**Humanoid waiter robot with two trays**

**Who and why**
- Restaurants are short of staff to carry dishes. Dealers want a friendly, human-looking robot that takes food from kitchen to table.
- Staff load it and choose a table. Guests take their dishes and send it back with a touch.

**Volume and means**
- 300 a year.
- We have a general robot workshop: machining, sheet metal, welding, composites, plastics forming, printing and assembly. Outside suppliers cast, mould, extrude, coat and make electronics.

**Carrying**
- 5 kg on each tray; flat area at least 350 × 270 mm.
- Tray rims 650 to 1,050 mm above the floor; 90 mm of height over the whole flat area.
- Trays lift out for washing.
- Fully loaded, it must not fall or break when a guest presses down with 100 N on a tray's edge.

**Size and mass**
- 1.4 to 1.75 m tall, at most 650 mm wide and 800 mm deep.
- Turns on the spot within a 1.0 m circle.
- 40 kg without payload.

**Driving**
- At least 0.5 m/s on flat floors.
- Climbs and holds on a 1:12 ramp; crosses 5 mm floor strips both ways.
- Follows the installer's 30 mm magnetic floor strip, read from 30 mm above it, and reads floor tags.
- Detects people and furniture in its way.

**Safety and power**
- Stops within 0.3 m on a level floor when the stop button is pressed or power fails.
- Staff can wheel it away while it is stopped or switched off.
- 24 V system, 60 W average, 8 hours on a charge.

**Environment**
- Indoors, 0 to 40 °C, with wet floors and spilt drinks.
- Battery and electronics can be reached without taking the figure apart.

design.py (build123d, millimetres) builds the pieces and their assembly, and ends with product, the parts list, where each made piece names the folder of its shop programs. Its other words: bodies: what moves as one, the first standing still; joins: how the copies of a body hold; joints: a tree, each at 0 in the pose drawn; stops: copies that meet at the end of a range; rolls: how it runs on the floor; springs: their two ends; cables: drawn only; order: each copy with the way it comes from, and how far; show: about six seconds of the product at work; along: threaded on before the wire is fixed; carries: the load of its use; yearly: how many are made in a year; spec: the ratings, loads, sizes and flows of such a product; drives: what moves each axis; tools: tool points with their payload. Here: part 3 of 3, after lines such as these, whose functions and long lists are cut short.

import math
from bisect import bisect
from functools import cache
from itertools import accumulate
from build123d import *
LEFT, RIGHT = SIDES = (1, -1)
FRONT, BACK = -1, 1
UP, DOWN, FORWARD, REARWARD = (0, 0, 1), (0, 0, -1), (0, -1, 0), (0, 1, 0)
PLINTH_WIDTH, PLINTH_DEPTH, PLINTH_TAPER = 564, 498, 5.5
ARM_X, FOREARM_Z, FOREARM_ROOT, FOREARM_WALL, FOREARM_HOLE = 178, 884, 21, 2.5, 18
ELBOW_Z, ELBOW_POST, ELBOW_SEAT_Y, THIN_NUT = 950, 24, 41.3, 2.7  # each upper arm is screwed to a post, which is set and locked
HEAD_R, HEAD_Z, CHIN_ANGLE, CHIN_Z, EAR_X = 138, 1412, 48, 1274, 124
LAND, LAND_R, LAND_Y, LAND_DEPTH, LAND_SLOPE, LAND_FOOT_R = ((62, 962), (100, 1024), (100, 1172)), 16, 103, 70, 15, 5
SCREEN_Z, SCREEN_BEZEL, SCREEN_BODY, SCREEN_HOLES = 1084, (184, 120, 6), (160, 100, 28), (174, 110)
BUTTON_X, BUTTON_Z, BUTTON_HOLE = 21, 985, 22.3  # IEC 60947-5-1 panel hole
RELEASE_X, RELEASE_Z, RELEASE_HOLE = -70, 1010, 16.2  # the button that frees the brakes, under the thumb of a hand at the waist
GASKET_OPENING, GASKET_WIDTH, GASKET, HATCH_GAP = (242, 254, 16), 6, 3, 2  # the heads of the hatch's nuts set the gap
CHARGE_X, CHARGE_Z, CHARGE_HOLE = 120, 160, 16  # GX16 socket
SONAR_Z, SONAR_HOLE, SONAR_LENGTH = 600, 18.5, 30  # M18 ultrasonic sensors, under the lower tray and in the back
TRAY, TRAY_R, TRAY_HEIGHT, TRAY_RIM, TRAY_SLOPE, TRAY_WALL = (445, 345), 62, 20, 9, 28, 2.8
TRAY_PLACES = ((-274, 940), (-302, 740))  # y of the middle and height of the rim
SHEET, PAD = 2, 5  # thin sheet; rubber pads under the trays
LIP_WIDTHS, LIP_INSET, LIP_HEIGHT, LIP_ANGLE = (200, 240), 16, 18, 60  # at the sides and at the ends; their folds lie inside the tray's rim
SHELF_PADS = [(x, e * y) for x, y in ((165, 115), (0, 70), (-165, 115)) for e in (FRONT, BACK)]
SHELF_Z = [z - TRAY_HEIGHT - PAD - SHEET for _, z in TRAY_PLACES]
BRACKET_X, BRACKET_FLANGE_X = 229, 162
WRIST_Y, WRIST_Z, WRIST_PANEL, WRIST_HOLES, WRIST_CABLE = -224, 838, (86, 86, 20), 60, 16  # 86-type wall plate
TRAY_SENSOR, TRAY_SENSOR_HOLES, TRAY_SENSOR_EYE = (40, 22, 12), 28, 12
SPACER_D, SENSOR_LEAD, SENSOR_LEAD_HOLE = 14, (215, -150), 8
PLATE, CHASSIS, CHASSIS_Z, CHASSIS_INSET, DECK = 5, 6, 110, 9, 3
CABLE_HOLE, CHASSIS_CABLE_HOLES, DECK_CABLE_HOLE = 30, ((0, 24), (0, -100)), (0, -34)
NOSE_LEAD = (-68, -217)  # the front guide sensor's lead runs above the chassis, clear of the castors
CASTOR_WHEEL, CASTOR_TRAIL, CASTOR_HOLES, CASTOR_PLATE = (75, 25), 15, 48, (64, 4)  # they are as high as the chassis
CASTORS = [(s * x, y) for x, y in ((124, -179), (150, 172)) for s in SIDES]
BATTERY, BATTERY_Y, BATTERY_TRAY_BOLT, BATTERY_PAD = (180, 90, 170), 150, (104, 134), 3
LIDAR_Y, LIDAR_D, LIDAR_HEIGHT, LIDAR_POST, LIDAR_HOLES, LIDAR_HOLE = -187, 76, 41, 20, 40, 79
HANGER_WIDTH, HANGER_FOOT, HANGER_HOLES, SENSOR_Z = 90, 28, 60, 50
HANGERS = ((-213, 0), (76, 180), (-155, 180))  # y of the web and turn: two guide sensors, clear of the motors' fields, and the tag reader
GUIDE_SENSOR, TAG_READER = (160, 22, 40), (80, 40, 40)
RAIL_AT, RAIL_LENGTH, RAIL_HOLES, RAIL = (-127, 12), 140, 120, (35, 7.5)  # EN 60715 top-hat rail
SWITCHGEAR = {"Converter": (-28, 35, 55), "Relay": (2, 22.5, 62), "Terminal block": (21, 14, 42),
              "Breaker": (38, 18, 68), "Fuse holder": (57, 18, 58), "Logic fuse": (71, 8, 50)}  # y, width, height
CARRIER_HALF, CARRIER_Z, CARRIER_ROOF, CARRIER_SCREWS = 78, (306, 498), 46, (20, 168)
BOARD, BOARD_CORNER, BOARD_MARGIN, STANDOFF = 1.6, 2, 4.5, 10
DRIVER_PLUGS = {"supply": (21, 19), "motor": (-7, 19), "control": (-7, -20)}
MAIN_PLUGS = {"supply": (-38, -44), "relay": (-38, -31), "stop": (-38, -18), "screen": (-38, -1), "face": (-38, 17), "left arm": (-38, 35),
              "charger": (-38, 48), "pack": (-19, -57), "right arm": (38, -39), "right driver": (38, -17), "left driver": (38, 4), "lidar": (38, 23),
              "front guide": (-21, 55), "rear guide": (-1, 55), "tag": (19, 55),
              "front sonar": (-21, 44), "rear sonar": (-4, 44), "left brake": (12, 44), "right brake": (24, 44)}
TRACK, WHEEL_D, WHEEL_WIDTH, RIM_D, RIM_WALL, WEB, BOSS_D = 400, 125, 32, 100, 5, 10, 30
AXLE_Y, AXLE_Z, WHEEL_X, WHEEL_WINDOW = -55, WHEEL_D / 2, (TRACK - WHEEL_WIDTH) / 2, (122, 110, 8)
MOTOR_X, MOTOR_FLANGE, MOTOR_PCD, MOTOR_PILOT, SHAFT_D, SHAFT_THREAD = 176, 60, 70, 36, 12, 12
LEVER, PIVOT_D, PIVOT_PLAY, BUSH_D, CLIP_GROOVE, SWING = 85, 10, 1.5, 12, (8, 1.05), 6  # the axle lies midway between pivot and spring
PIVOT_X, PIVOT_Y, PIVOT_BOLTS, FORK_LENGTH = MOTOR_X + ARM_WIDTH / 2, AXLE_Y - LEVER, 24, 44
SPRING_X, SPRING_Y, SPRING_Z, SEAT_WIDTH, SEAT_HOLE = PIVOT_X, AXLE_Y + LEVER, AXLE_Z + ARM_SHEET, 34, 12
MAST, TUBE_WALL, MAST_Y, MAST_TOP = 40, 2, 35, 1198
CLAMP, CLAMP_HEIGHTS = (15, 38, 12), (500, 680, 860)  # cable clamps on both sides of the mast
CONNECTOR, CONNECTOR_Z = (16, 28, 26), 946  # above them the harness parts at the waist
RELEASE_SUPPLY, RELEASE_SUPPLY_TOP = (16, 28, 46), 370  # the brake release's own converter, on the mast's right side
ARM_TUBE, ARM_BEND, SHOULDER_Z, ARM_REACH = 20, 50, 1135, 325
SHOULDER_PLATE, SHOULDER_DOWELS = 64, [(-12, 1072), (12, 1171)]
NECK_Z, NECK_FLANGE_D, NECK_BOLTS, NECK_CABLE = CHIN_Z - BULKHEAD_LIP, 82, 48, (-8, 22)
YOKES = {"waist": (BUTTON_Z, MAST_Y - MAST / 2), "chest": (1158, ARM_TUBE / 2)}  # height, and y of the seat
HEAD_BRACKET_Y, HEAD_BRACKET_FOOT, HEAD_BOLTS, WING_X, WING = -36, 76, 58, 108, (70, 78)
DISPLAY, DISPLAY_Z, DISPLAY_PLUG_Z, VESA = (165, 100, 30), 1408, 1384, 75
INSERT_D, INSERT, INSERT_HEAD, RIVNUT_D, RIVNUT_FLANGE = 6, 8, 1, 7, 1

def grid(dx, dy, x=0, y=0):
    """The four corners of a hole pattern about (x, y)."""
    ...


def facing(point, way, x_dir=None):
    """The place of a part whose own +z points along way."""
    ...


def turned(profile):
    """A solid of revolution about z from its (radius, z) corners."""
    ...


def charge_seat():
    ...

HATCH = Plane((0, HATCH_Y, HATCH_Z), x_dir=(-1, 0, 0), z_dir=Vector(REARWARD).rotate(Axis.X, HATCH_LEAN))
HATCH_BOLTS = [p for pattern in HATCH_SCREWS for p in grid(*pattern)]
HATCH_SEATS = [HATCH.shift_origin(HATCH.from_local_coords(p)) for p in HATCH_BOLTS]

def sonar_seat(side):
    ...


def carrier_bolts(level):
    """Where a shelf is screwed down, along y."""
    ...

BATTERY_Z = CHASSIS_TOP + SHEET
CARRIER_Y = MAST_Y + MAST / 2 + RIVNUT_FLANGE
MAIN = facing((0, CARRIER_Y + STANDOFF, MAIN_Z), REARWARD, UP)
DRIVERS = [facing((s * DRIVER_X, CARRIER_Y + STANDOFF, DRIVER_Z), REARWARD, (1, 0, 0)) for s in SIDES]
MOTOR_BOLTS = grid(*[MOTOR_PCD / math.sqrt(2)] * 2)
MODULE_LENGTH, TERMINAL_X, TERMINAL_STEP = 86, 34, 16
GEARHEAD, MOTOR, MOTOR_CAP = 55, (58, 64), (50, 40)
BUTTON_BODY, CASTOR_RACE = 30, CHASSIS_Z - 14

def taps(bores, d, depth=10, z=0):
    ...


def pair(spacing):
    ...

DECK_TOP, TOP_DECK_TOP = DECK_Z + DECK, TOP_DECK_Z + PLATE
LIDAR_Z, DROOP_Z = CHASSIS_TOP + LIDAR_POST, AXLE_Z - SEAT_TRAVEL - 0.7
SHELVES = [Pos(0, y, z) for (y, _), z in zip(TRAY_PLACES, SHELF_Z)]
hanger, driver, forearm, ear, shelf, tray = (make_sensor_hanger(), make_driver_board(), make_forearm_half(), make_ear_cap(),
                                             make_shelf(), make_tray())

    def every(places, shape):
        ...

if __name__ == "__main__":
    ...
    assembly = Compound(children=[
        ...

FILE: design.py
        *every([place * facing((x, y, SHEET), DOWN) for place in SHELVES for x, y in SHELF_PADS],
               turned([(0, 0), (5, 0), (4.2, -PAD), (0, -PAD)])),  # Tray pad
        *every([Pos(0, y, z - TRAY_HEIGHT) for y, z in TRAY_PLACES], tray),  # Tray
    ])


# ======== The product

def some(piece, *numbers):
    return [f"{piece}-{n}" for n in numbers]


def first(piece, count):
    return some(piece, *range(1, count + 1))


def put(copies, way=UP, travel=40, **more):
    return {"put": [copies] if isinstance(copies, str) else copies, "from": list(way), "travel": travel, **more}


def group(name, base, *steps):
    return {"group": name, "steps": [{"put": [base]}, *steps]}


def made(name, material, finish):
    return name, {"folder": name.lower().replace(" ", "_"), "material": material, "finish": finish}


def unit(name, finish, grams, material="ABS", **more):
    return {"bought": name, "finish": finish, "material": material, "grams": grams, **more}


def thread(male, d, z0, z1, pitch=1):
    return [{"male": male, "d": d, "pitch": pitch, "from": [0, 0, z0], "to": [0, 0, z1]}]


WHITE, STEEL, SOFT_STEEL, ALU_SHEET, ALU_BAR = "white paint", "mild steel S235", "steel DC01", "aluminium 5052-H32", "aluminium 6061-T6"
FREE_CUTTING, SHAFT_STEEL, ARM_STEEL, ACETAL = "free-cutting steel 11SMnPb30", "steel C45", "structural steel S355", "acetal (POM)"
GEARMOTOR = ("DC geared motor 24 V 30 W 3000 rpm, planetary 30:1, keyed shaft 12 for 400 N, with spring-applied brake 0.06 N m 12 V 2 W, "
             "Hall encoder and suppression capacitors")
DRIVE_WHEEL = "drive wheel 125 x 32, polyurethane on aluminium, bore 12 H7 with keyway, 120 kg"
CASTOR = "swivel castor 75 mm, polyurethane, 110 high, offset 15, holes 48 x 48, 60 kg"
TOUCH_PANEL = "no-touch exit switch panel 86 x 86, 12 V 0.5 W"
HEADED_INSERT = unit("headed heat-set insert M5 x 9", "brass", 1.1, "brass", threads=thread(False, 5, INSERT_HEAD, -INSERT, 0.8))
HANDS = {1: ("left", LEFT), 2: ("right", RIGHT)}

PIECES = dict([
    *(made(name, "ABS", WHITE) for name in ("Plinth", "Skirt floor", "Skirt front", "Skirt back", "Waist plate", "Hatch", "Torso front",
                                            "Torso back", "Forearm half", "Head front", "Head back", "Ear cap")),
    *(made(name, "ABS", "white plastic") for name in ("Neck disc", "Waist yoke", "Chest yoke", "Waist collar", "Skirt strip", "Torso strip",
                                                      "Forearm strip", "Head strip", "Cheek strip")),
    made("Visor", "acrylic", "#1c1e22 plastic"), made("Tray", "PP", "#c2c2bc plastic"), made("Shelf", ALU_SHEET, "dark grey paint"),
    *(made(name, STEEL, "dark grey paint") for name in ("Chassis", "Top deck", "Mast", "Mast foot", "Mast sleeve", "Yoke sleeve",
                                                        "Arm frame", "Shoulder plate", "Neck flange")),
    *(made(name, ARM_STEEL, "zinc steel") for name in ("Left swing arm", "Right swing arm")), made("Pivot fork", STEEL, "zinc steel"),
    *(made(name, SOFT_STEEL, "zinc steel") for name in ("Battery tray", "Battery strap")),
    *(made(name, SOFT_STEEL, "#77777a paint") for name in ("Left tray bracket", "Right tray bracket")),
    *(made(name, ALU_SHEET, "aluminium") for name in ("Middle deck", "Sensor hanger", "Head bracket", "Board carrier")),
    made("Head post", ALU_BAR, "aluminium"), made("Pillar", FREE_CUTTING, "zinc steel"), made("Pivot pin", SHAFT_STEEL, "blackened steel"),
    made("Spring", "spring steel", "blackened steel"), made("Battery pad", "foam", "black foam"),
    made("Hatch gasket", "foam", "black foam"), made("Skid", ACETAL, "black plastic"),
    made("Main board", "FR4", "green"), made("Driver board", "FR4", "green"),
    *((name, {"bought": standard}) for standard, names in {
        "ISO10642 M3x30": ["Lidar screw"], "ISO4762 M5x12": ["Wheel screw, thread lock", "Motor screw, thread lock", "Neck screw"],
        "ISO4762 M5x16": ["Skirt screw"], "ISO4762 M5x50": ["Waist yoke screw"], "ISO4762 M5x55": ["Chest yoke screw"], "ISO4762 M6x20": ["Skid screw"],
        "ISO4762 M6x10": ["Fork screw, thread lock", "Castor screw, thread lock"], "ISO4762 M6x16": ["Pillar screw, thread lock"],
        "ISO4762 M8x25": ["Foot bolt"], "ISO4762 M8x60": ["Shoulder bolt"], "ISO4017 M8x90": ["Guide bolt, thread lock"], "ROD M6x25": ["Pillar stud"],
        "ISO7380 M3x8": ["Board screw", "Screen screw", "Speaker screw", "Tray sensor screw", "Panel screw"], "ISO7380 M4x8": ["Display screw"],
        "ISO7380 M5x8": ["Hanger screw, thread lock", "Battery screw, thread lock", "Rail screw, thread lock",
                         "Head bracket screw", "Lower shelf screw, thread lock"],
        "ISO7380 M5x10": ["Sensor screw", "Back screw", "Head screw"],
        "ISO7380 M5x16": ["Hatch screw", "Carrier screw, thread lock"], "ISO7380 M5x30": ["Upper shelf screw"],
        "ISO7040 M8": ["Droop nut", "Foot nut", "Shoulder nut"], "ISO4035 M5": ["Elbow nut"], "ISO7089 M8": ["Droop washer"], "DIN6799 8": ["Pivot clip"],
        "INSERT M5x8": ["Neck insert"], "CLINCH M5": ["Clinch nut"], "STANDOFF M3x10": ["Standoff"],
        "CLINCH M3": ["Speaker nut"], "STUD M5x12": ["Head stud, thread lock"], "FOOT 10x5": ["Tray pad"]}.items() for name in names),
]) | {
    "Gearmotor": unit(GEARMOTOR, "dark grey paint", 1550, "steel", threads=taps(MOTOR_BOLTS, 5, -12)),
    "Gearmotor shaft": unit(GEARMOTOR, "steel", 70, "steel", threads=taps([(0, 0)], 5, -SHAFT_THREAD, WHEEL_WIDTH - 0.5)),
    "Wheel hub": unit(DRIVE_WHEEL, "aluminium", 330, "aluminium"), "Tyre": unit(DRIVE_WHEEL, "black rubber", 160, "polyurethane rubber"),
    "Key": unit("parallel key DIN 6885 A 4 x 4 x 20", "steel", 2, "steel"),
    "Wheel washer": unit("large washer 5.3 x 20 x 2", "zinc steel", 5, "steel"),
    "Pivot bush": unit("flanged plain bush 10 x 12 x 5", "bronze", 2, "sintered bronze"),
    "Bump buffer": unit("hollow rubber spring 14 x 25, bore 7.5", "black rubber", 4, "rubber"),  # both buffers are drawn stretched on their bolt
    "Droop buffer": unit("rubber washer 16 x 3, bore 7.5", "black rubber", 1, "rubber"),
    "Castor plate": unit(CASTOR, "zinc steel", 130, "steel"), "Castor fork": unit(CASTOR, "zinc steel", 150, "steel"),
    "Castor wheel": unit(CASTOR, "grey plastic", 100, "PA6"),
    "Cable bushing": unit("snap bushing 30 x 8", "black plastic", 2, "PA6"),
    "Short cable bushing": unit("snap bushing 30 x 5", "black plastic", 2, "PA6"),
    "Sensor bushing": unit("snap bushing 8 x 4", "black plastic", 1, "PA6"),
    "Nose bushing": unit("snap bushing 8 x 8", "black plastic", 1, "PA6"),
    "Cable clamp": unit("self-adhesive harness clamp 38 x 15", "white plastic", 3, "PA6"),
    "Lead clip": unit("self-adhesive cable clip 10 x 9", "black plastic", 1, "PA6"),
    "Waist connector": unit("keyed and latched in-line connector, 16 poles 5 A, on a self-adhesive holder", "black plastic", 12, "PA6"),
    "Waist power connector": unit("keyed and latched in-line connector, 10 poles 5 A, on a self-adhesive holder", "white plastic", 12, "PA6"),
    "Dowel": unit("spring dowel pin ISO 8752 5 x 10", "blackened steel", 1, "steel"),
    "Elbow screw": unit("flanged button head screw M5 x 10", "blackened steel", 2.5, "steel", threads=thread(True, 5, 0, -10, 0.8)),
    "Hatch nut": unit("closed-end blind rivet nut M5, head 2 high", "zinc steel", 3, "steel", threads=thread(False, 5, HATCH_GAP, -13, 0.8)),
    "Skirt insert": HEADED_INSERT, "Yoke insert": HEADED_INSERT,
    "Elbow post": unit("hexagon standoff M5 x 24, 10 across flats, male and female", "zinc steel", 16, "steel",
                       threads=thread(True, 5, 0, -10, 0.8) + taps([(0, 0)], 5, -10, ELBOW_POST)),
    "Neck bushing": unit("snap bushing 22 x 15", "black plastic", 2, "PA6"),
    "Thermal pad": unit("soft self-adhesive thermal gap pad 24 x 24 x 8, 5 W/m K", "grey rubber", 12, "silicone"),  # drawn squeezed to 7
    "Lidar post": unit("spacer 3.2 x 8 x 20", "aluminium", 2, "aluminium"),
    "Shelf spacer": unit("spacer 5.3 x 14 x 16", "aluminium", 6, "aluminium"),
    "Rivet nut": unit("blind rivet nut M5, flat head", "zinc steel", 2, "steel", threads=thread(False, 5, RIVNUT_FLANGE, -12, 0.8)),
    "Rail": unit("top-hat rail EN 60715 35 x 7.5", "zinc steel", 47, "steel"),
    "End bracket": unit("screwless end bracket for top-hat rail 35, 6 wide", "grey plastic", 4, "PA6"),
    "Battery": unit("lithium-ion battery 24 V 30 Ah with protection board, thermistor, fused charge port, keyed plugs and handle", "blue plastic", 4300),
    "Converter": unit("DC-DC converter 24 V to 12 V 30 W with low-battery cut-off, rail mount", "grey plastic", 120),
    "Release converter": unit("potted DC-DC converter 15-36 V to 12 V 12 W, on a self-adhesive pad", "black plastic", 35),
    "Relay": unit("safety relay 10 A with force-guided contacts, 2 NO and 1 NC, coil 12 V 0.8 W, rail mount", "grey plastic", 110),
    "Terminal block": unit("two-pole distribution terminal block 32 A", "grey plastic", 40),
    "Breaker": unit("DC circuit breaker and main switch 10 A", "white plastic", 110),
    "Fuse holder": unit("fuse holder with 10 x 38 fuse 16 A", "white plastic", 60),
    "Logic fuse": unit("fuse terminal with blade fuse 3 A 32 V, rail mount", "black plastic", 25),
    "Lidar": unit("2D laser scanner 76 x 41, 12 m, 5 V 2.5 W", "#26282c plastic", 190, threads=taps(grid(LIDAR_HOLES, LIDAR_HOLES), 3)),
    "Guide sensor": unit("magnetic guide sensor, 16 points, 12 V 1 W, RS-485", "black plastic", 150, threads=taps(pair(HANGER_HOLES), 5)),
    "Tag reader": unit("RFID floor tag reader 12 V 1 W, RS-485", "black plastic", 110, threads=taps(pair(HANGER_HOLES), 5)),
    "Ultrasonic sensor": unit("ultrasonic distance sensor M18, 2 m, beam 30 degrees wide, 12 V 0.3 W, RS-485", "black plastic", 25,
                              threads=thread(True, 18, 0, -SONAR_LENGTH)),
    "Sensor nut": unit("panel nut M18 x 1", "steel", 5, "steel", threads=thread(False, 18, 0, 4)),
    "Tray sensor": unit("reflective infrared sensor 12 V 0.2 W", "black plastic", 15, threads=taps(pair(TRAY_SENSOR_HOLES), 3)),
    "Wrist panel": unit(TOUCH_PANEL, "#8a8a88 plastic", 80, threads=taps(pair(WRIST_HOLES), 3)), "Wrist glass": unit(TOUCH_PANEL, "#1c1e22 plastic", 30, "glass"),
    "Touchscreen": unit("7 inch touchscreen terminal 12 V 5 W, RS-485", "black plastic", 450, threads=taps(grid(*SCREEN_HOLES), 3, SCREEN_BEZEL[2])),

    "Face display": unit("7 inch display with voice player 12 V 5 W, RS-485, VESA 75", "black plastic", 350, threads=taps(grid(VESA, VESA), 4)),
    "Speaker": unit("speaker 50 mm 8 ohm 3 W", "black plastic", 45),
    "Stop button": unit("emergency stop button 22 mm, latching, normally closed, 24 V 3 A", "red plastic", 40, threads=thread(True, 22, 0, -12)),
    "Power button": unit("lit latching push switch 22 mm, 36 V 5 A", "stainless steel", 30, threads=thread(True, 22, 0, -12)),
    "Button nut": unit("panel nut M22 x 1", "steel", 4, "steel", threads=thread(False, 22, 0, 3)),
    "Brake release button": unit("momentary push switch 16 mm, normally open, 36 V 3 A", "stainless steel", 15, threads=thread(True, 16, 0, -12)),
    "Release nut": unit("panel nut M16 x 1", "steel", 3, "steel", threads=thread(False, 16, 0, 3)),
    "Charging socket": unit("GX16 panel socket, 4 poles, 5 A", "chrome", 12, "zinc", threads=thread(True, 15.9, 0, -10)),
    "Socket nut": unit("panel nut M16 x 1", "steel", 3, "steel", threads=thread(False, 15.9, 0, 3)),
    "Scarf": unit("polyester neckerchief 500 x 500", "#8c2030 fabric", 20, "fabric"),
}

BODIES, JOINTS, JOINS, STOPS, SPRINGS, DRIVES, ORDER = {"body": ["Chassis-1"]}, [], [], [], [], [], []

for n, (hand, s) in HANDS.items():
    arm, wheel, out, inward = f"{hand} swing arm", f"{hand} wheel", (s, 0, 0), (-s, 0, 0)
    cheek, bushes, screws = f"{arm.capitalize()}-1", some("Pivot bush", 2 * n - 1, 2 * n), some("Motor screw, thread lock", *range(4 * n - 3, 4 * n + 1))
    BODIES[arm] = [cheek, *bushes, *screws, f"Gearmotor-{n}"]
    BODIES[wheel] = [f"{piece}-{n}" for piece in ("Gearmotor shaft", "Key", "Wheel hub", "Tyre", "Wheel washer", "Wheel screw, thread lock")]
    JOINTS += [{"name": f"{hand} suspension", "type": "hinge", "on": "body", "moves": arm, "at": [s * PIVOT_X, PIVOT_Y, AXLE_Z],
                "axis": [1, 0, 0], "range": [-SWING, SWING]},  # the wheel droops over a dip in the floor
               {"name": wheel, "type": "hinge", "on": arm, "moves": wheel, "at": [s * TRACK / 2, AXLE_Y, AXLE_Z], "axis": [1, 0, 0]}]
    STOPS += [{"joint": f"{hand} suspension", "at": angle, "between": [cheek, f"{buffer}-{n}"]}
              for angle, buffer in ((SWING, "Bump buffer"), (-SWING, "Droop buffer"))]
    SPRINGS.append({"copy": f"Spring-{n}", "from": [arm, [s * SPRING_X, SPRING_Y, SPRING_Z]], "to": ["body", [s * SPRING_X, SPRING_Y, CHASSIS_Z]]})
    # 30 W at 3000 rpm through 30:1 at 80% gives the rated torque, and the driver's current limit the peak; 0.65 m/s at most
    DRIVES.append({"joint": wheel, "by": [f"Gearmotor-{n}", f"Gearmotor shaft-{n}"], "rated": 2.3, "peak": 3.8, "speed": 600, "brake": True})
    JOINS += [*([bush, cheek, "press"] for bush in bushes), *([f"{end} buffer-{n}", f"Guide bolt, thread lock-{n}", "press"] for end in ("Bump", "Droop"))]
    ORDER.append(group(f"{hand} drive", cheek, put(bushes[0], (1, 0, 0), 15), put(bushes[1], (-1, 0, 0), 15),
                       put([f"Gearmotor-{n}", f"Gearmotor shaft-{n}"], inward, 50), put(screws, out), put(f"Key-{n}", (0, s, 0), 30),
                       put([f"Wheel hub-{n}", f"Tyre-{n}"], out, 60), put(f"Wheel washer-{n}", out, 15), put(f"Wheel screw, thread lock-{n}", out, 25)))

for n, (x, y) in enumerate(CASTORS, 1):
    BODIES |= {f"castor fork {n}": [f"Castor fork-{n}"], f"castor wheel {n}": [f"Castor wheel-{n}"]}
    JOINTS += [{"name": f"castor swivel {n}", "type": "hinge", "on": "body", "moves": f"castor fork {n}", "at": [x, y, CASTOR_RACE], "axis": [0, 0, 1]},
               {"name": f"castor wheel {n}", "type": "hinge", "on": f"castor fork {n}", "moves": f"castor wheel {n}",
                "at": [x, y + CASTOR_TRAIL, CASTOR_WHEEL[0] / 2], "axis": [1, 0, 0]}]

for n, (name, (y, z)) in enumerate(zip(("upper tray", "lower tray"), TRAY_PLACES), 1):
    BODIES[name] = [f"Tray-{n}"]
    JOINTS.append({"name": name, "type": "slide", "on": "body", "moves": name, "at": [0, y, z - TRAY_HEIGHT],
                   "axis": list(Vector(FORWARD).rotate(Axis.X, -LIP_ANGLE)), "range": [0, 90], "loose": True})  # it lifts out along the front lip

SKIRT_HALVES, TRAY_BRACKETS = ["Skirt front-1", "Skirt back-1"], ["Left tray bracket-1", "Right tray bracket-1"]
HEAD_FASTENERS, PADS = ["Head stud, thread lock-1", *first("Speaker nut", 4)], len(SHELF_PADS)
HATCH_NUTS, CARRIER_NUTS, ARM_NUTS = first("Hatch nut", len(HATCH_BOLTS)), some("Rivet nut", 5, 6, 7, 8), some("Rivet nut", 9, 10)
WAIST_CONNECTORS, MAST_DOWELS = ["Waist connector-1", "Waist power connector-1"], some("Dowel", 5, 6)
TRAY_PADS = {n: some("Tray pad", *range(PADS * (n - 1) + 1, PADS * n + 1)) for n in (1, 2)}
JOINS += [[copy, host, how] for how, hosts in {
    "weld": {"Mast-1": ["Mast foot-1", *first("Mast sleeve", 2), *first("Yoke sleeve", 2)], "Shoulder plate-1": ["Arm frame-1", "Neck flange-1"]},  # MIG
    "glue": {"Skirt front-1": ["Skirt back-1"], "Skirt floor-1": SKIRT_HALVES, "Waist plate-1": [*SKIRT_HALVES, "Waist collar-1"],  # methacrylate adhesive
             "Skirt strip-1": SKIRT_HALVES, "Skirt strip-2": SKIRT_HALVES,
             "Torso front-1": ["Waist yoke-1", "Chest yoke-1", *first("Torso strip", 2), *first("Forearm half", 4)],
             "Forearm half-1": ["Forearm half-2"], "Forearm half-3": ["Forearm half-4"],
             "Forearm strip-1": first("Forearm half", 2), "Forearm strip-2": some("Forearm half", 3, 4),
             "Head front-1": ["Neck disc-1", "Visor-1", "Head strip-1", *first("Cheek strip", 2), *first("Ear cap", 2)],
             "Neck disc-1": first("Cheek strip", 2),
             **{f"Wrist panel-{n}": [f"Wrist glass-{n}"] for n in HANDS},  # by the panel's maker
             "Battery strap-1": ["Battery pad-1"], "Board carrier-1": first("Thermal pad", 2),  # these and the following are self-adhesive
             "Shelf-1": TRAY_PADS[1] + first("Lead clip", 2), "Shelf-2": TRAY_PADS[2] + some("Lead clip", 3, 4),
             "Hatch-1": ["Hatch gasket-1"], "Mast-1": first("Cable clamp", 2 * len(CLAMP_HEIGHTS)) + WAIST_CONNECTORS + ["Release converter-1"]},
    # The inserts are melted in, and clinch parts and snap bushings hold by their undercuts
    "press": {"Chassis-1": [*first("Cable bushing", 2), "Nose bushing-1", *first("Dowel", 4)],
              "Top deck-1": ["Cable bushing-3"], "Board carrier-1": first("Standoff", 12),
              "Pivot fork-1": first("Dowel", 2), "Pivot fork-2": some("Dowel", 3, 4), "Mast-1": MAST_DOWELS, "Shoulder plate-1": MAST_DOWELS,
              "Middle deck-1": ["Short cable bushing-1", *first("Clinch nut", 2)],
              TRAY_BRACKETS[0]: some("Clinch nut", 3, 4), TRAY_BRACKETS[1]: [*some("Clinch nut", 5, 6), "Sensor bushing-1"],
              "Head bracket-1": ["Neck bushing-1", *HEAD_FASTENERS], "Skirt floor-1": first("Skirt insert", 4), "Neck disc-1": first("Neck insert", 6),
              "Waist yoke-1": first("Yoke insert", 3), "Chest yoke-1": some("Yoke insert", 4, 5, 6)},
    "crimp": {"Arm frame-1": first("Rivet nut", 4) + ARM_NUTS, "Skirt back-1": HATCH_NUTS, "Mast-1": CARRIER_NUTS},
    "tie": {"Torso front-1": ["Scarf-1"]},  # it goes round both halves of the neck
    "snap": {"Rail-1": [f"{name}-1" for name in SWITCHGEAR] + first("End bracket", 2)},
}.items() for host, copies in hosts.items() for copy in copies]


def outward(seats, copies, travel=30):
    return [put(copy, tuple(seat.z_dir), travel) for seat, copy in zip(seats, copies)]


ORDER += [
    *(group(f"floor sensor {n}", f"Sensor hanger-{n}", put(copy, (0, -way, 0)), put(some("Sensor screw", 2 * n - 1, 2 * n), (0, way, 0), 20))
      for n, copy, way in ((1, "Guide sensor-1", 1), (2, "Guide sensor-2", -1), (3, "Tag reader-1", -1))),
    group("middle deck", "Middle deck-1", put(first("Clinch nut", 2), DOWN, 20), put("Short cable bushing-1")),
    group("boards", "Board carrier-1", put(first("Standoff", 12), FORWARD, 20), put(first("Thermal pad", 2), REARWARD, 50),
          put([*first("Driver board", 2), "Main board-1"], REARWARD, 50), put(first("Board screw", 12), REARWARD, 50)),
    group("hatch", "Hatch-1", put("Hatch gasket-1", tuple(-HATCH.z_dir), 20)),
    group("strap", "Battery strap-1", put("Battery pad-1", DOWN, 90)),
    group("plinth", "Plinth-1", *outward([charge_seat()], ["Charging socket-1"]), put("Socket nut-1", tuple(-charge_seat().z_dir), 20)),
    group("mast", "Mast foot-1", put("Mast-1"), put(first("Mast sleeve", 2) + first("Yoke sleeve", 2), REARWARD, 50), put(CARRIER_NUTS, REARWARD, 20),
          *(put([*some("Cable clamp", *range(n, 2 * len(CLAMP_HEIGHTS) + 1, 2)), WAIST_CONNECTORS[n - 1]], (s, 0, 0), 20) for n, (_, s) in HANDS.items()),
          put("Release converter-1", (-1, 0, 0), 20)),
    group("top deck", "Top deck-1", put("@mast"), put(first("Foot bolt", 4)), put(first("Foot nut", 4), DOWN, 25),
          put("Cable bushing-3"), put("Rail-1"), put(first("Rail screw, thread lock", 2)), *(put(f"{name}-1") for name in SWITCHGEAR),
          put(first("End bracket", 2))),
    *(group(name, f"{name.capitalize()}-1", put(f"Ultrasonic sensor-{n}", tuple(sonar_seat(side).z_dir)), put(f"Sensor nut-{n}", tuple(-sonar_seat(side).z_dir)))
      for n, name, side in ((1, "skirt front", FRONT), (2, "skirt back", BACK))),
    group("skirt", "Skirt floor-1", put(first("Skirt insert", 4), UP, 20), put("@skirt front", FORWARD, 260), put(first("Skirt strip", 2), REARWARD, 260),
          put("@skirt back", REARWARD, 260), put("Waist plate-1"), put("Waist collar-1"), *outward(HATCH_SEATS, HATCH_NUTS)),
    *(group(f"elbow post {n}", f"Elbow post-{n}", put(f"Elbow nut-{n}", FORWARD, 15)) for n in HANDS),
    group("arm frame", "Shoulder plate-1", put("Arm frame-1", FORWARD), put("Neck flange-1"), put(first("Rivet nut", 4), UP, 20),
          put(ARM_NUTS + MAST_DOWELS, REARWARD, 20), *(put(f"@elbow post {n}", REARWARD, 20) for n in HANDS)),
    group("face", "Head front-1", put(["Visor-1", "Head strip-1"], REARWARD, 150)),
    group("head bracket", "Head bracket-1", put(HEAD_FASTENERS[0], FORWARD, 20), put("Head post-1", REARWARD, 20),
          *(put(some("Speaker nut", 2 * n - 1, 2 * n), (-s, 0, 0), 15) for n, (_, s) in HANDS.items())),
    group("head", "Neck disc-1", put(first("Neck insert", 6), UP, 20), put("@head bracket"), put([*first("Head bracket screw", 2), "Neck bushing-1"], UP, 20),
          put("Face display-1", FORWARD), put(first("Display screw", 4), REARWARD, 20),
          *(put(copies, (s, 0, 0)) for n, (_, s) in HANDS.items() for copies in (f"Speaker-{n}", some("Speaker screw", 2 * n - 1, 2 * n))),
          put("@face", FORWARD, 160), put(first("Cheek strip", 2), REARWARD, 70), *(put(f"Ear cap-{n}", (s, 0, 0)) for n, (_, s) in HANDS.items())),
    *(group(f"{name} yoke", f"{name.capitalize()} yoke-1", put(some("Yoke insert", 3 * n + 1, 3 * n + 2, 3 * n + 3), REARWARD, 20)) for n, name in enumerate(YOKES)),
    group("chest", "Torso front-1", put(first("Torso strip", 2), REARWARD)),
    group("back", "Torso back-1", put(["Touchscreen-1", "Stop button-1", "Power button-1", "Brake release button-1"], REARWARD),
          put([*first("Screen screw", 4), *first("Button nut", 2), "Release nut-1"], FORWARD)),
    # The wrist's lead is laid in before the forearm is shut
    *(group(f"{hand} forearm", f"Forearm half-{2 * n}", put(f"Forearm strip-{n}"), put(f"Forearm half-{2 * n - 1}")) for n, (hand, _) in HANDS.items()),
    *(group(f"shelf {n}", f"Shelf-{n}", put([f"Tray sensor-{n}", *some("Lead clip", 2 * n - 1, 2 * n)], DOWN, 20),
            put(some("Tray sensor screw", 2 * n - 1, 2 * n) + TRAY_PADS[n], UP, 20)) for n in (1, 2)),
    *(group(f"{hand} bracket", TRAY_BRACKETS[n - 1], put(some("Clinch nut", 2 * n + 1, 2 * n + 2), DOWN, 20), put([f"Wrist panel-{n}", f"Wrist glass-{n}"], (s, 0, 0)),
            put(some("Panel screw", 2 * n - 1, 2 * n), (-s, 0, 0), 20)) for n, (hand, s) in HANDS.items()),
    {"group": "carrier", "steps": [{"put": ["@left bracket"]}, put("@shelf 2", FORWARD, 340), put("@right bracket", (-1, 0, 0), 80),
                                   put([*first("Lower shelf screw, thread lock", 4), "Sensor bushing-1"], UP, 20)]},

    {"put": ["Chassis-1"]}, put([*first("Cable bushing", 2), "Nose bushing-1"]), put(first("Pillar", 6)), put(first("Pillar screw, thread lock", 6), DOWN),
    put(first("Lidar post", 4)), put("Lidar-1"), put(first("Lidar screw", 4), DOWN),
    *(step for n in range(1, 5) for step in (
        put([f"Castor {part}-{n}" for part in ("plate", "fork", "wheel")], DOWN), put(some("Castor screw, thread lock", *range(4 * n - 3, 4 * n + 1)), DOWN, 110))),
    *(put(f"@floor sensor {n}", DOWN, 90) for n in (1, 2, 3)), put(first("Hanger screw, thread lock", 6), DOWN, 15),
    put(first("Skid", 2), DOWN, 110), put(first("Skid screw", 4)),
    put(first("Dowel", 4), DOWN, 20), put(first("Pivot fork", 2), DOWN), put(first("Fork screw, thread lock", 4), DOWN, 20),
    put(first("Guide bolt, thread lock", 2), UP, 100), put(first("Bump buffer", 2), DOWN, 95), put(first("Spring", 2), DOWN, 95),
    *(step for n, (hand, s) in HANDS.items() for step in (put(f"@{hand} drive", DOWN, 130), put(f"Pivot pin-{n}", (s, 0, 0), 80))),
    put(first("Pivot clip", 4), DOWN, 30), *(put(first(piece, 2), DOWN, 30) for piece in ("Droop buffer", "Droop washer", "Droop nut")),
    put("Battery tray-1", UP, 100), put(first("Battery screw, thread lock", 2)), put(first("Pillar stud", 4)), put("@middle deck"), put(some("Pillar screw, thread lock", 7, 8)),
    put(some("Pillar", 7, 8, 9, 10)), put("Battery-1", UP, 180), put("@strap", UP, 90), put(some("Battery screw, thread lock", 3, 4)), put("@plinth", UP, 280),
    put("@top deck"), put(some("Pillar screw, thread lock", 9, 10, 11, 12)), put("@skirt", UP, 1020), put(first("Skirt screw", 4), DOWN, 20),
    put("@boards", REARWARD, 200), put(first("Carrier screw, thread lock", 4), REARWARD, 20),
    put("@arm frame", FORWARD, 20), put(first("Shoulder bolt", 2), FORWARD, 70), put(first("Shoulder nut", 2), REARWARD, 25),
    put("@head"), put(first("Neck screw", 4), DOWN, 20), put("Head back-1", REARWARD, 160), put("Head screw-1", REARWARD, 20),
    put("@waist yoke", FORWARD, 100), put("@chest yoke", FORWARD, 100), put(["Waist yoke screw-1", "Chest yoke screw-1"], REARWARD, 60),
    # The back goes on while the adhesive is soft, and sets the chest by its tongues
    put("@chest", FORWARD, 460), *(put(f"@{hand} forearm", FORWARD, 330) for hand, _ in HANDS.values()),
    put("@back", REARWARD, 130), put(first("Back screw", 4) + first("Elbow screw", 2), REARWARD, 20), put(first("Shelf spacer", 4)),
    put("@carrier", FORWARD, 260), put("@shelf 1", FORWARD, 340), put(first("Upper shelf screw", 4)),
    put("@hatch", tuple(HATCH.z_dir)), *outward(HATCH_SEATS, first("Hatch screw", len(HATCH_BOLTS))),
    {"put": ["Scarf-1"], "in_place": "tied"}, {"put": first("Tray", 2), "path": [[0, 0, 20], [0, -380, 0]]},
]

# ======== Harness

def lead(d, colour, *corners, start_on="body"):
    """A cable in straight runs, bent round each corner at over three diameters' radius."""
    points = [Vector(p) for p in corners]
    ways = [(b - a).normalized() for a, b in zip(points, points[1:])]
    through = [(points[0], ways[0])]
    for p, a, b in zip(points[1:], ways, ways[1:]):
        reach = 3.3 * d * math.tan(math.radians(a.get_angle(b)) / 2)
        through += [(p - a * reach, a), (p + b * reach, b)]
    return {"d": d, "finish": f"{colour} plastic", "through": [[start_on if k < 2 else "body", [round(v, 1) for v in p], [round(v, 3) for v in way]]
                                                               for k, (p, way) in enumerate([*through, (points[-1], ways[-1])])]}


def upright(x, y, *heights):
    return [(x, y, z) for z in heights]


def terminal(name, side, dy, dx=0):
    """A screw terminal on a module's inner (1) or outer (-1) shoulder."""
    y, _, height = SWITCHGEAR[name]
    return RAIL_AT[0] + side * (TERMINAL_X + dx), y + dy, TOP_DECK_TOP + RAIL[1] + height - TERMINAL_STEP


def level_to(way, end):
    """A way that goes on at its level, and then straight up or down to its end."""
    return [*way, *upright(*end[:2], way[-1][2], end[2])]


def bridge(start, level, end):
    return level_to(upright(*start, level), end)


def plug(board, middle, out):
    """From a plug straight out of its board."""
    return [tuple((board * Pos(*middle, BOARD + z)).position) for z in (0, out)]


def main_plug(name, out, s, y=MAST_Y):
    """From a plug on the main board round the carrier's edge on side s, and forward to y; it sags on the way, so that drips fall off it."""
    start, (x, back, z) = plug(MAIN, MAIN_PLUGS[name], out)
    edge = s * (CARRIER_HALF + out - 8)
    return [start, (x, back, z), (edge, back, z), (edge, y, z - 20)]


def driver_supply(board, pole, out, level, end):
    """From a driver board across to the switchgear."""
    x, y = DRIVER_PLUGS["supply"]
    way = plug(board, (x + pole / 2, y), out)
    return level_to([*way, *upright(end[0], *way[-1][1:], level)], end)


def deck_seat(seat, z):
    """One of twelve seats round the bore of the decks' bushings."""
    return tuple(Vector(*DECK_CABLE_HOLE, z) + Vector(9, 0).rotate(Axis.Z, 30 * seat))


def down_decks(name, out, seat, z):
    """From the main board down through both decks to a level."""
    return level_to(main_plug(name, out, LEFT, 0), deck_seat(seat, z))


def from_motor(s, x, loop, hole, *levels):
    """From the motor's cap in a loop that follows the suspension, and up through the chassis."""
    return [(s * x, AXLE_Y + MOTOR_CAP[0] / 2, AXLE_Z), *upright(s * x, loop, AXLE_Z, levels[0]), *upright(s * hole[0], hole[1], *levels)]


def by_mast(s, y, z=CONNECTOR_Z):
    return s * (MAST + CONNECTOR[0]) / 2, MAST_Y + y, z


def up_to_waist(name, out, s, y):
    return level_to(main_plug(name, out, s, MAST_Y + y), by_mast(s, y))


def from_waist(s, y, level):
    return upright(*by_mast(s, y, CONNECTOR_Z + CONNECTOR[2]), level)


def service_loop(s, y, top, x, back, z):
    """From the waist to a unit in the back, with enough slack to draw the back off and reach the connector."""
    return [*from_waist(s, y, top), (s * 66, back - 14, top), (s * x, back - 14, z), (s * x, back, z)]


def down_arm(s):
    """Behind the shoulder bar, past the elbow's post, under the forearm's tube and out to the wrist panel."""
    shoulder, low = SHOULDER_Z - 30, FOREARM_Z - ARM_TUBE / 2 - 6
    return [*from_waist(s, -10, shoulder), *upright(s * (ARM_X - 15), 18, shoulder, low), (s * ARM_X, -80, low),
            *upright(s * ARM_X, carrier_bolts(0)[0], low, WRIST_Z), (s * (BRACKET_X - 34), WRIST_Y, WRIST_Z), (s * BRACKET_X, WRIST_Y, WRIST_Z)]


def under_shelf(level):
    """Through the clips to a tray sensor."""
    return [(SIDES[level] * x, TRAY_PLACES[level][0], SHELF_Z[level] - 5) for x in (SENSOR_LEAD[0], TRAY_SENSOR[0] / 2)]


PLUS, MINUS, BATTERY_TOP, BUTTON_BACK = -3.5, 3.5, BATTERY_Z + BATTERY[2], LAND_Y - BUTTON_BODY
SENSOR_TOP, SOCKET = SENSOR_Z + GUIDE_SENSOR[2] / 2, charge_seat().offset(-14)
SONAR_TAILS = {side: [sonar_seat(side).offset(-SONAR_LENGTH - run).origin for run in (20, 0)] for side in (FRONT, BACK)}

# Supply rails
#   24 V, 10 A    battery 30 Ah > fuse 16 A > breaker 10 A > terminal block; 1.5 mm2 cores. The charging socket goes to the pack's protection board
#   24 V, 6 A     terminal block > both relay contacts in series > both driver boards, which charge up softly at about 1.5 A each,
#                 and bleed empty while the relay is open; each DRV8871 limits its motor to 2.9 A (1.7 A rated); 0.75 mm2 cores
#   24 V, 3 A     terminal block > logic fuse 3 A > waist power connector > power button > converter, 1.6 A at most; 0.75 mm2 cores
#   12 V, 2.5 A   converter > main board, which feeds screens, panels, sensors, brakes and the relay's coil
#   12 V, 1 A     logic fuse > brake release button > release converter > main board > both brakes, 0.33 A
#   5 V, 1 A      regulator on the main board: lidar and both encoders; 3.3 V from it for controller and RS-485
# Motors and their Hall encoders share one six-core lead to their driver board, whose control lead takes PWM and pulses to the main board.
# Each spring-applied brake has a two-core lead to the main board. The normally closed stop button feeds the brakes' coils and the relay's:
# it cuts both drives and drops both brakes, as any loss of power does, and the logic stays on. The controller closes the relay only when its
# third contact has reported it open for 3 s. It ramps at 0.3 m/s2. There is no fan.
# While the release button is held the brakes are free and the robot can be wheeled away, also with the stop pressed or the power off; a diode
# keeps that feed from the relay. The main converter cuts off at 22 V, which leaves a flat pack hours of release above its own limit of 20 V.
# Each kind of circuit has its own housing or number of poles, on the boards and at the waist.
# The main board reads the pack's voltage at the converter's input. A bridge in the charger's plug holds the relay off.
# Touchscreen, face display, guide sensors, tag reader and both ultrasonic sensors hang on RS-485; the lidar has a UART;
# each arm lead brings a wrist panel and a tray sensor. All that goes on above the waist parts at the two connectors there.
# Leads are drawn to the face of their unit or board, without their plugs
CABLES = [
    lead(3, "red", *level_to([*upright(-76, 118, BATTERY_TOP, 364), (-112, 100, 364)], terminal("Fuse holder", 1, 0))),
    lead(3, "red", *bridge(terminal("Fuse holder", -1, 3), 365, terminal("Breaker", -1, -3))),
    lead(3, "red", *bridge(terminal("Breaker", 1, 3), 365, terminal("Terminal block", 1, PLUS))),
    lead(3, "black", *level_to([*upright(-62, 118, BATTERY_TOP, 312), *upright(-81, 70, 312, 345)], terminal("Terminal block", 1, MINUS, 5))),
    lead(3, "red", *bridge(terminal("Terminal block", -1, PLUS, 5), 358, terminal("Relay", -1, -7, -5))),
    lead(3, "red", *bridge(terminal("Relay", 1, -7, -5), 364, terminal("Relay", -1, 7, -5))),
    *(lead(2.4, "red", *driver_supply(board, PLUS, 28 - 6 * n, 377 + 3 * n, terminal("Relay", 1, 7, 3 * n))) for n, board in enumerate(DRIVERS)),
    *(lead(2.4, "black", *driver_supply(board, MINUS, 31 - 6 * n, 377 + 3 * n, terminal("Terminal block", 1, MINUS, 3 * n - 6))) for n, board in enumerate(DRIVERS)),
    lead(3, "red", *bridge(terminal("Terminal block", 1, PLUS, -7), 358, terminal("Logic fuse", 1, 0, -7))),
    lead(2.4, "red", *bridge(terminal("Logic fuse", -1, 0), 404, by_mast(RIGHT, 5))),
    lead(2.4, "red", *bridge(terminal("Converter", -1, -8), 410, by_mast(RIGHT, 0))),
    lead(2.4, "black", *bridge(terminal("Terminal block", -1, MINUS, -5), 398, by_mast(RIGHT, 10))),
    lead(4, "grey", *service_loop(RIGHT, 8, SCREEN_Z - 10, BUTTON_X, BUTTON_BACK, BUTTON_Z)),
    lead(4, "blue", *service_loop(RIGHT, 0, SCREEN_Z, -RELEASE_X, BUTTON_BACK, RELEASE_Z)),
    lead(2.4, "blue", by_mast(RIGHT, -5), by_mast(RIGHT, -5, RELEASE_SUPPLY_TOP)),
    lead(3, "blue", *level_to(main_plug("pack", 24, RIGHT, MAST_Y + 5), by_mast(RIGHT, 5, RELEASE_SUPPLY_TOP))),
    lead(2.4, "black", *bridge(terminal("Terminal block", -1, MINUS), 372, terminal("Converter", -1, 8))),
    lead(4, "grey", *level_to(main_plug("supply", 15, RIGHT), terminal("Converter", 1, -10, 5))),
    lead(4, "grey", *level_to(main_plug("relay", 34, RIGHT), terminal("Relay", 1, 0, -5))),
    lead(3.5, "grey", *level_to(main_plug("pack", 18, RIGHT), terminal("Converter", -1, -8, -5))),
    lead(3.5, "yellow", *up_to_waist("stop", 34, LEFT, 10)),
    lead(3.5, "yellow", *service_loop(LEFT, 10, SCREEN_Z - 10, BUTTON_X, BUTTON_BACK, BUTTON_Z)),
    lead(4, "grey", *up_to_waist("screen", 29, LEFT, 3)),
    lead(4, "grey", *service_loop(LEFT, 3, SHOULDER_Z, 72, LAND_Y - SCREEN_BODY[2], SCREEN_Z - 25)),
    lead(4, "grey", *up_to_waist("face", 24, LEFT, -3)),
    lead(4, "grey", *from_waist(LEFT, -3, MAST_TOP - 28), (SHOULDER_PLATE / 2 + 12, 20, MAST_TOP - 12),
         (SHOULDER_PLATE / 2 + 12, -4, MAST_TOP + 2), *upright(0, NECK_CABLE[0], MAST_TOP + 34, DISPLAY_PLUG_Z - 5), (0, HEAD_BRACKET_Y, DISPLAY_PLUG_Z - 5)),
    *(lead(3, "black", (s * 6, HEAD_BRACKET_Y, DISPLAY_PLUG_Z + 4), (s * 6, -12, DISPLAY_PLUG_Z + 4), (s * 60, 0, HEAD_Z), (s * (WING_X - 18), 0, HEAD_Z))
      for s in SIDES),
    *(lead(4, "grey", *way) for hand, s in HANDS.values() for way in (up_to_waist(f"{hand} arm", 19, s, -10), down_arm(s))),
    lead(3, "grey", (BRACKET_X, WRIST_Y - 4, WRIST_Z), *upright(SENSOR_LEAD[0], WRIST_Y - 4, WRIST_Z, SHELF_Z[0] - 5), *under_shelf(0)),
    lead(3, "grey", (-BRACKET_X, WRIST_Y + 4, WRIST_Z), (-SENSOR_LEAD[0], WRIST_Y + 4, WRIST_Z),
         *upright(-SENSOR_LEAD[0], SENSOR_LEAD[1], WRIST_Z, SHELF_Z[1] - 15), *under_shelf(1)),
    *(lead(4, "grey", *plug(MAIN, MAIN_PLUGS[f"{hand} driver"], 14), *plug(DRIVERS[n - 1], DRIVER_PLUGS["control"], 14)[::-1]) for n, (hand, _) in HANDS.items()),
    *(lead(5, "black", *level_to(from_motor(s, 28, 54, (7, 24), 96, 142), deck_seat(3 - 2 * s, 312)), (s * 58, -10, 312), (s * 58, CARRIER_Y + 28, 294),
           *plug(DRIVERS[n - 1], DRIVER_PLUGS["motor"], 17)[::-1], start_on=f"{hand} swing arm") for n, (hand, s) in HANDS.items()),
    *(lead(3, "black", *from_motor(s, 42, 30, (4, 16), 88, 128), *down_decks(f"{hand} brake", 19, 2 + n, 128)[::-1], start_on=f"{hand} swing arm")
      for n, (hand, s) in HANDS.items()),
    lead(4, "black", *down_decks("lidar", 14, 9, LIDAR_Z + 5), (0, LIDAR_Y + LIDAR_D / 2, LIDAR_Z + 5)),
    lead(4, "black", *down_decks("front guide", 14, 7, 138), (NOSE_LEAD[0], -120, 138), *upright(*NOSE_LEAD, 138, SENSOR_TOP)),
    lead(4, "black", *down_decks("tag", 14, 11, 138), *upright(7, -98, 138, CHASSIS_Z - 18), *upright(7, HANGERS[2][0] + 20, CHASSIS_Z - 18, SENSOR_TOP)),
    lead(4, "black", *down_decks("rear guide", 14, 2, 172), *upright(0, 31, 172, CHASSIS_Z - 9), (58, 44, CHASSIS_Z - 9),
         *upright(58, HANGERS[1][0] + 11, CHASSIS_Z - 9, SENSOR_TOP)),
    lead(4, "black", *main_plug("front sonar", 24, LEFT, -60), *SONAR_TAILS[FRONT]),
    lead(4, "black", *main_plug("rear sonar", 29, LEFT)[:-1], (CARRIER_HALF + 21, 95, SONAR_Z - 40), *SONAR_TAILS[BACK]),
    lead(5, "black", SOCKET.origin, SOCKET.offset(-14).origin, *upright(108, 182, CHARGE_Z, BATTERY_TOP + 24), *upright(76, 118, BATTERY_TOP + 24, BATTERY_TOP)),
    lead(3, "grey", *(SOCKET.offset(-run).origin + Vector(5, 0, 0) for run in (0, 14)), *upright(115, 182, CHARGE_Z, 350), (100, 82, 350),
         *plug(MAIN, MAIN_PLUGS["charger"], 14)[::-1]),
]

product = {
    "name": "Humanoid two-tray restaurant waiter robot",
    "yearly": 300,
    "pieces": PIECES, "bodies": BODIES, "joins": JOINS, "joints": JOINTS, "stops": STOPS, "springs": SPRINGS, "drives": DRIVES,
    "rolls": {"along": [0, -1, 0], "wheels": [["left wheel", "Tyre-1"], ["right wheel", "Tyre-2"],
                                              *([f"castor wheel {n}", f"Castor wheel-{n}"] for n in range(1, 5))]},
    "tools": [{"on": f"Tray-{n}", "at": [0, y, z - TRAY_HEIGHT + TRAY_WALL], "payload_kg": 5} for n, (y, z) in enumerate(TRAY_PLACES, 1)],
    "carries": [{"on": first("Tray", 2), "newtons": 100}],
    "cables": CABLES,
    "order": ORDER,
    "show": [{"light": True, "seconds": 0.3}, {"move": {"roll": 400}, "seconds": 1},
             {"move": {"roll": 470, "left suspension": 3, "right suspension": 3}, "seconds": 0.2},
             {"move": {"roll": 540, "left suspension": 0, "right suspension": 0}, "seconds": 0.2}, {"move": {"roll": 800}, "seconds": 0.8},
             *({"move": {tray: way}, "seconds": 0.5} for tray in ("upper tray", "lower tray") for way in (80, 0)),
             {"move": {"roll": 730, **{f"castor swivel {n}": 180 for n in range(1, 5)}}, "seconds": 0.5}, {"move": {"roll": 350}, "seconds": 1.3}],
    "spec": {"grams": 40000, "size": [PLINTH_WIDTH, None, HEAD_Z + HEAD_R], "volts": 24, "watts": 60, "run_hours": 8, "celsius": [0, 40]},
}
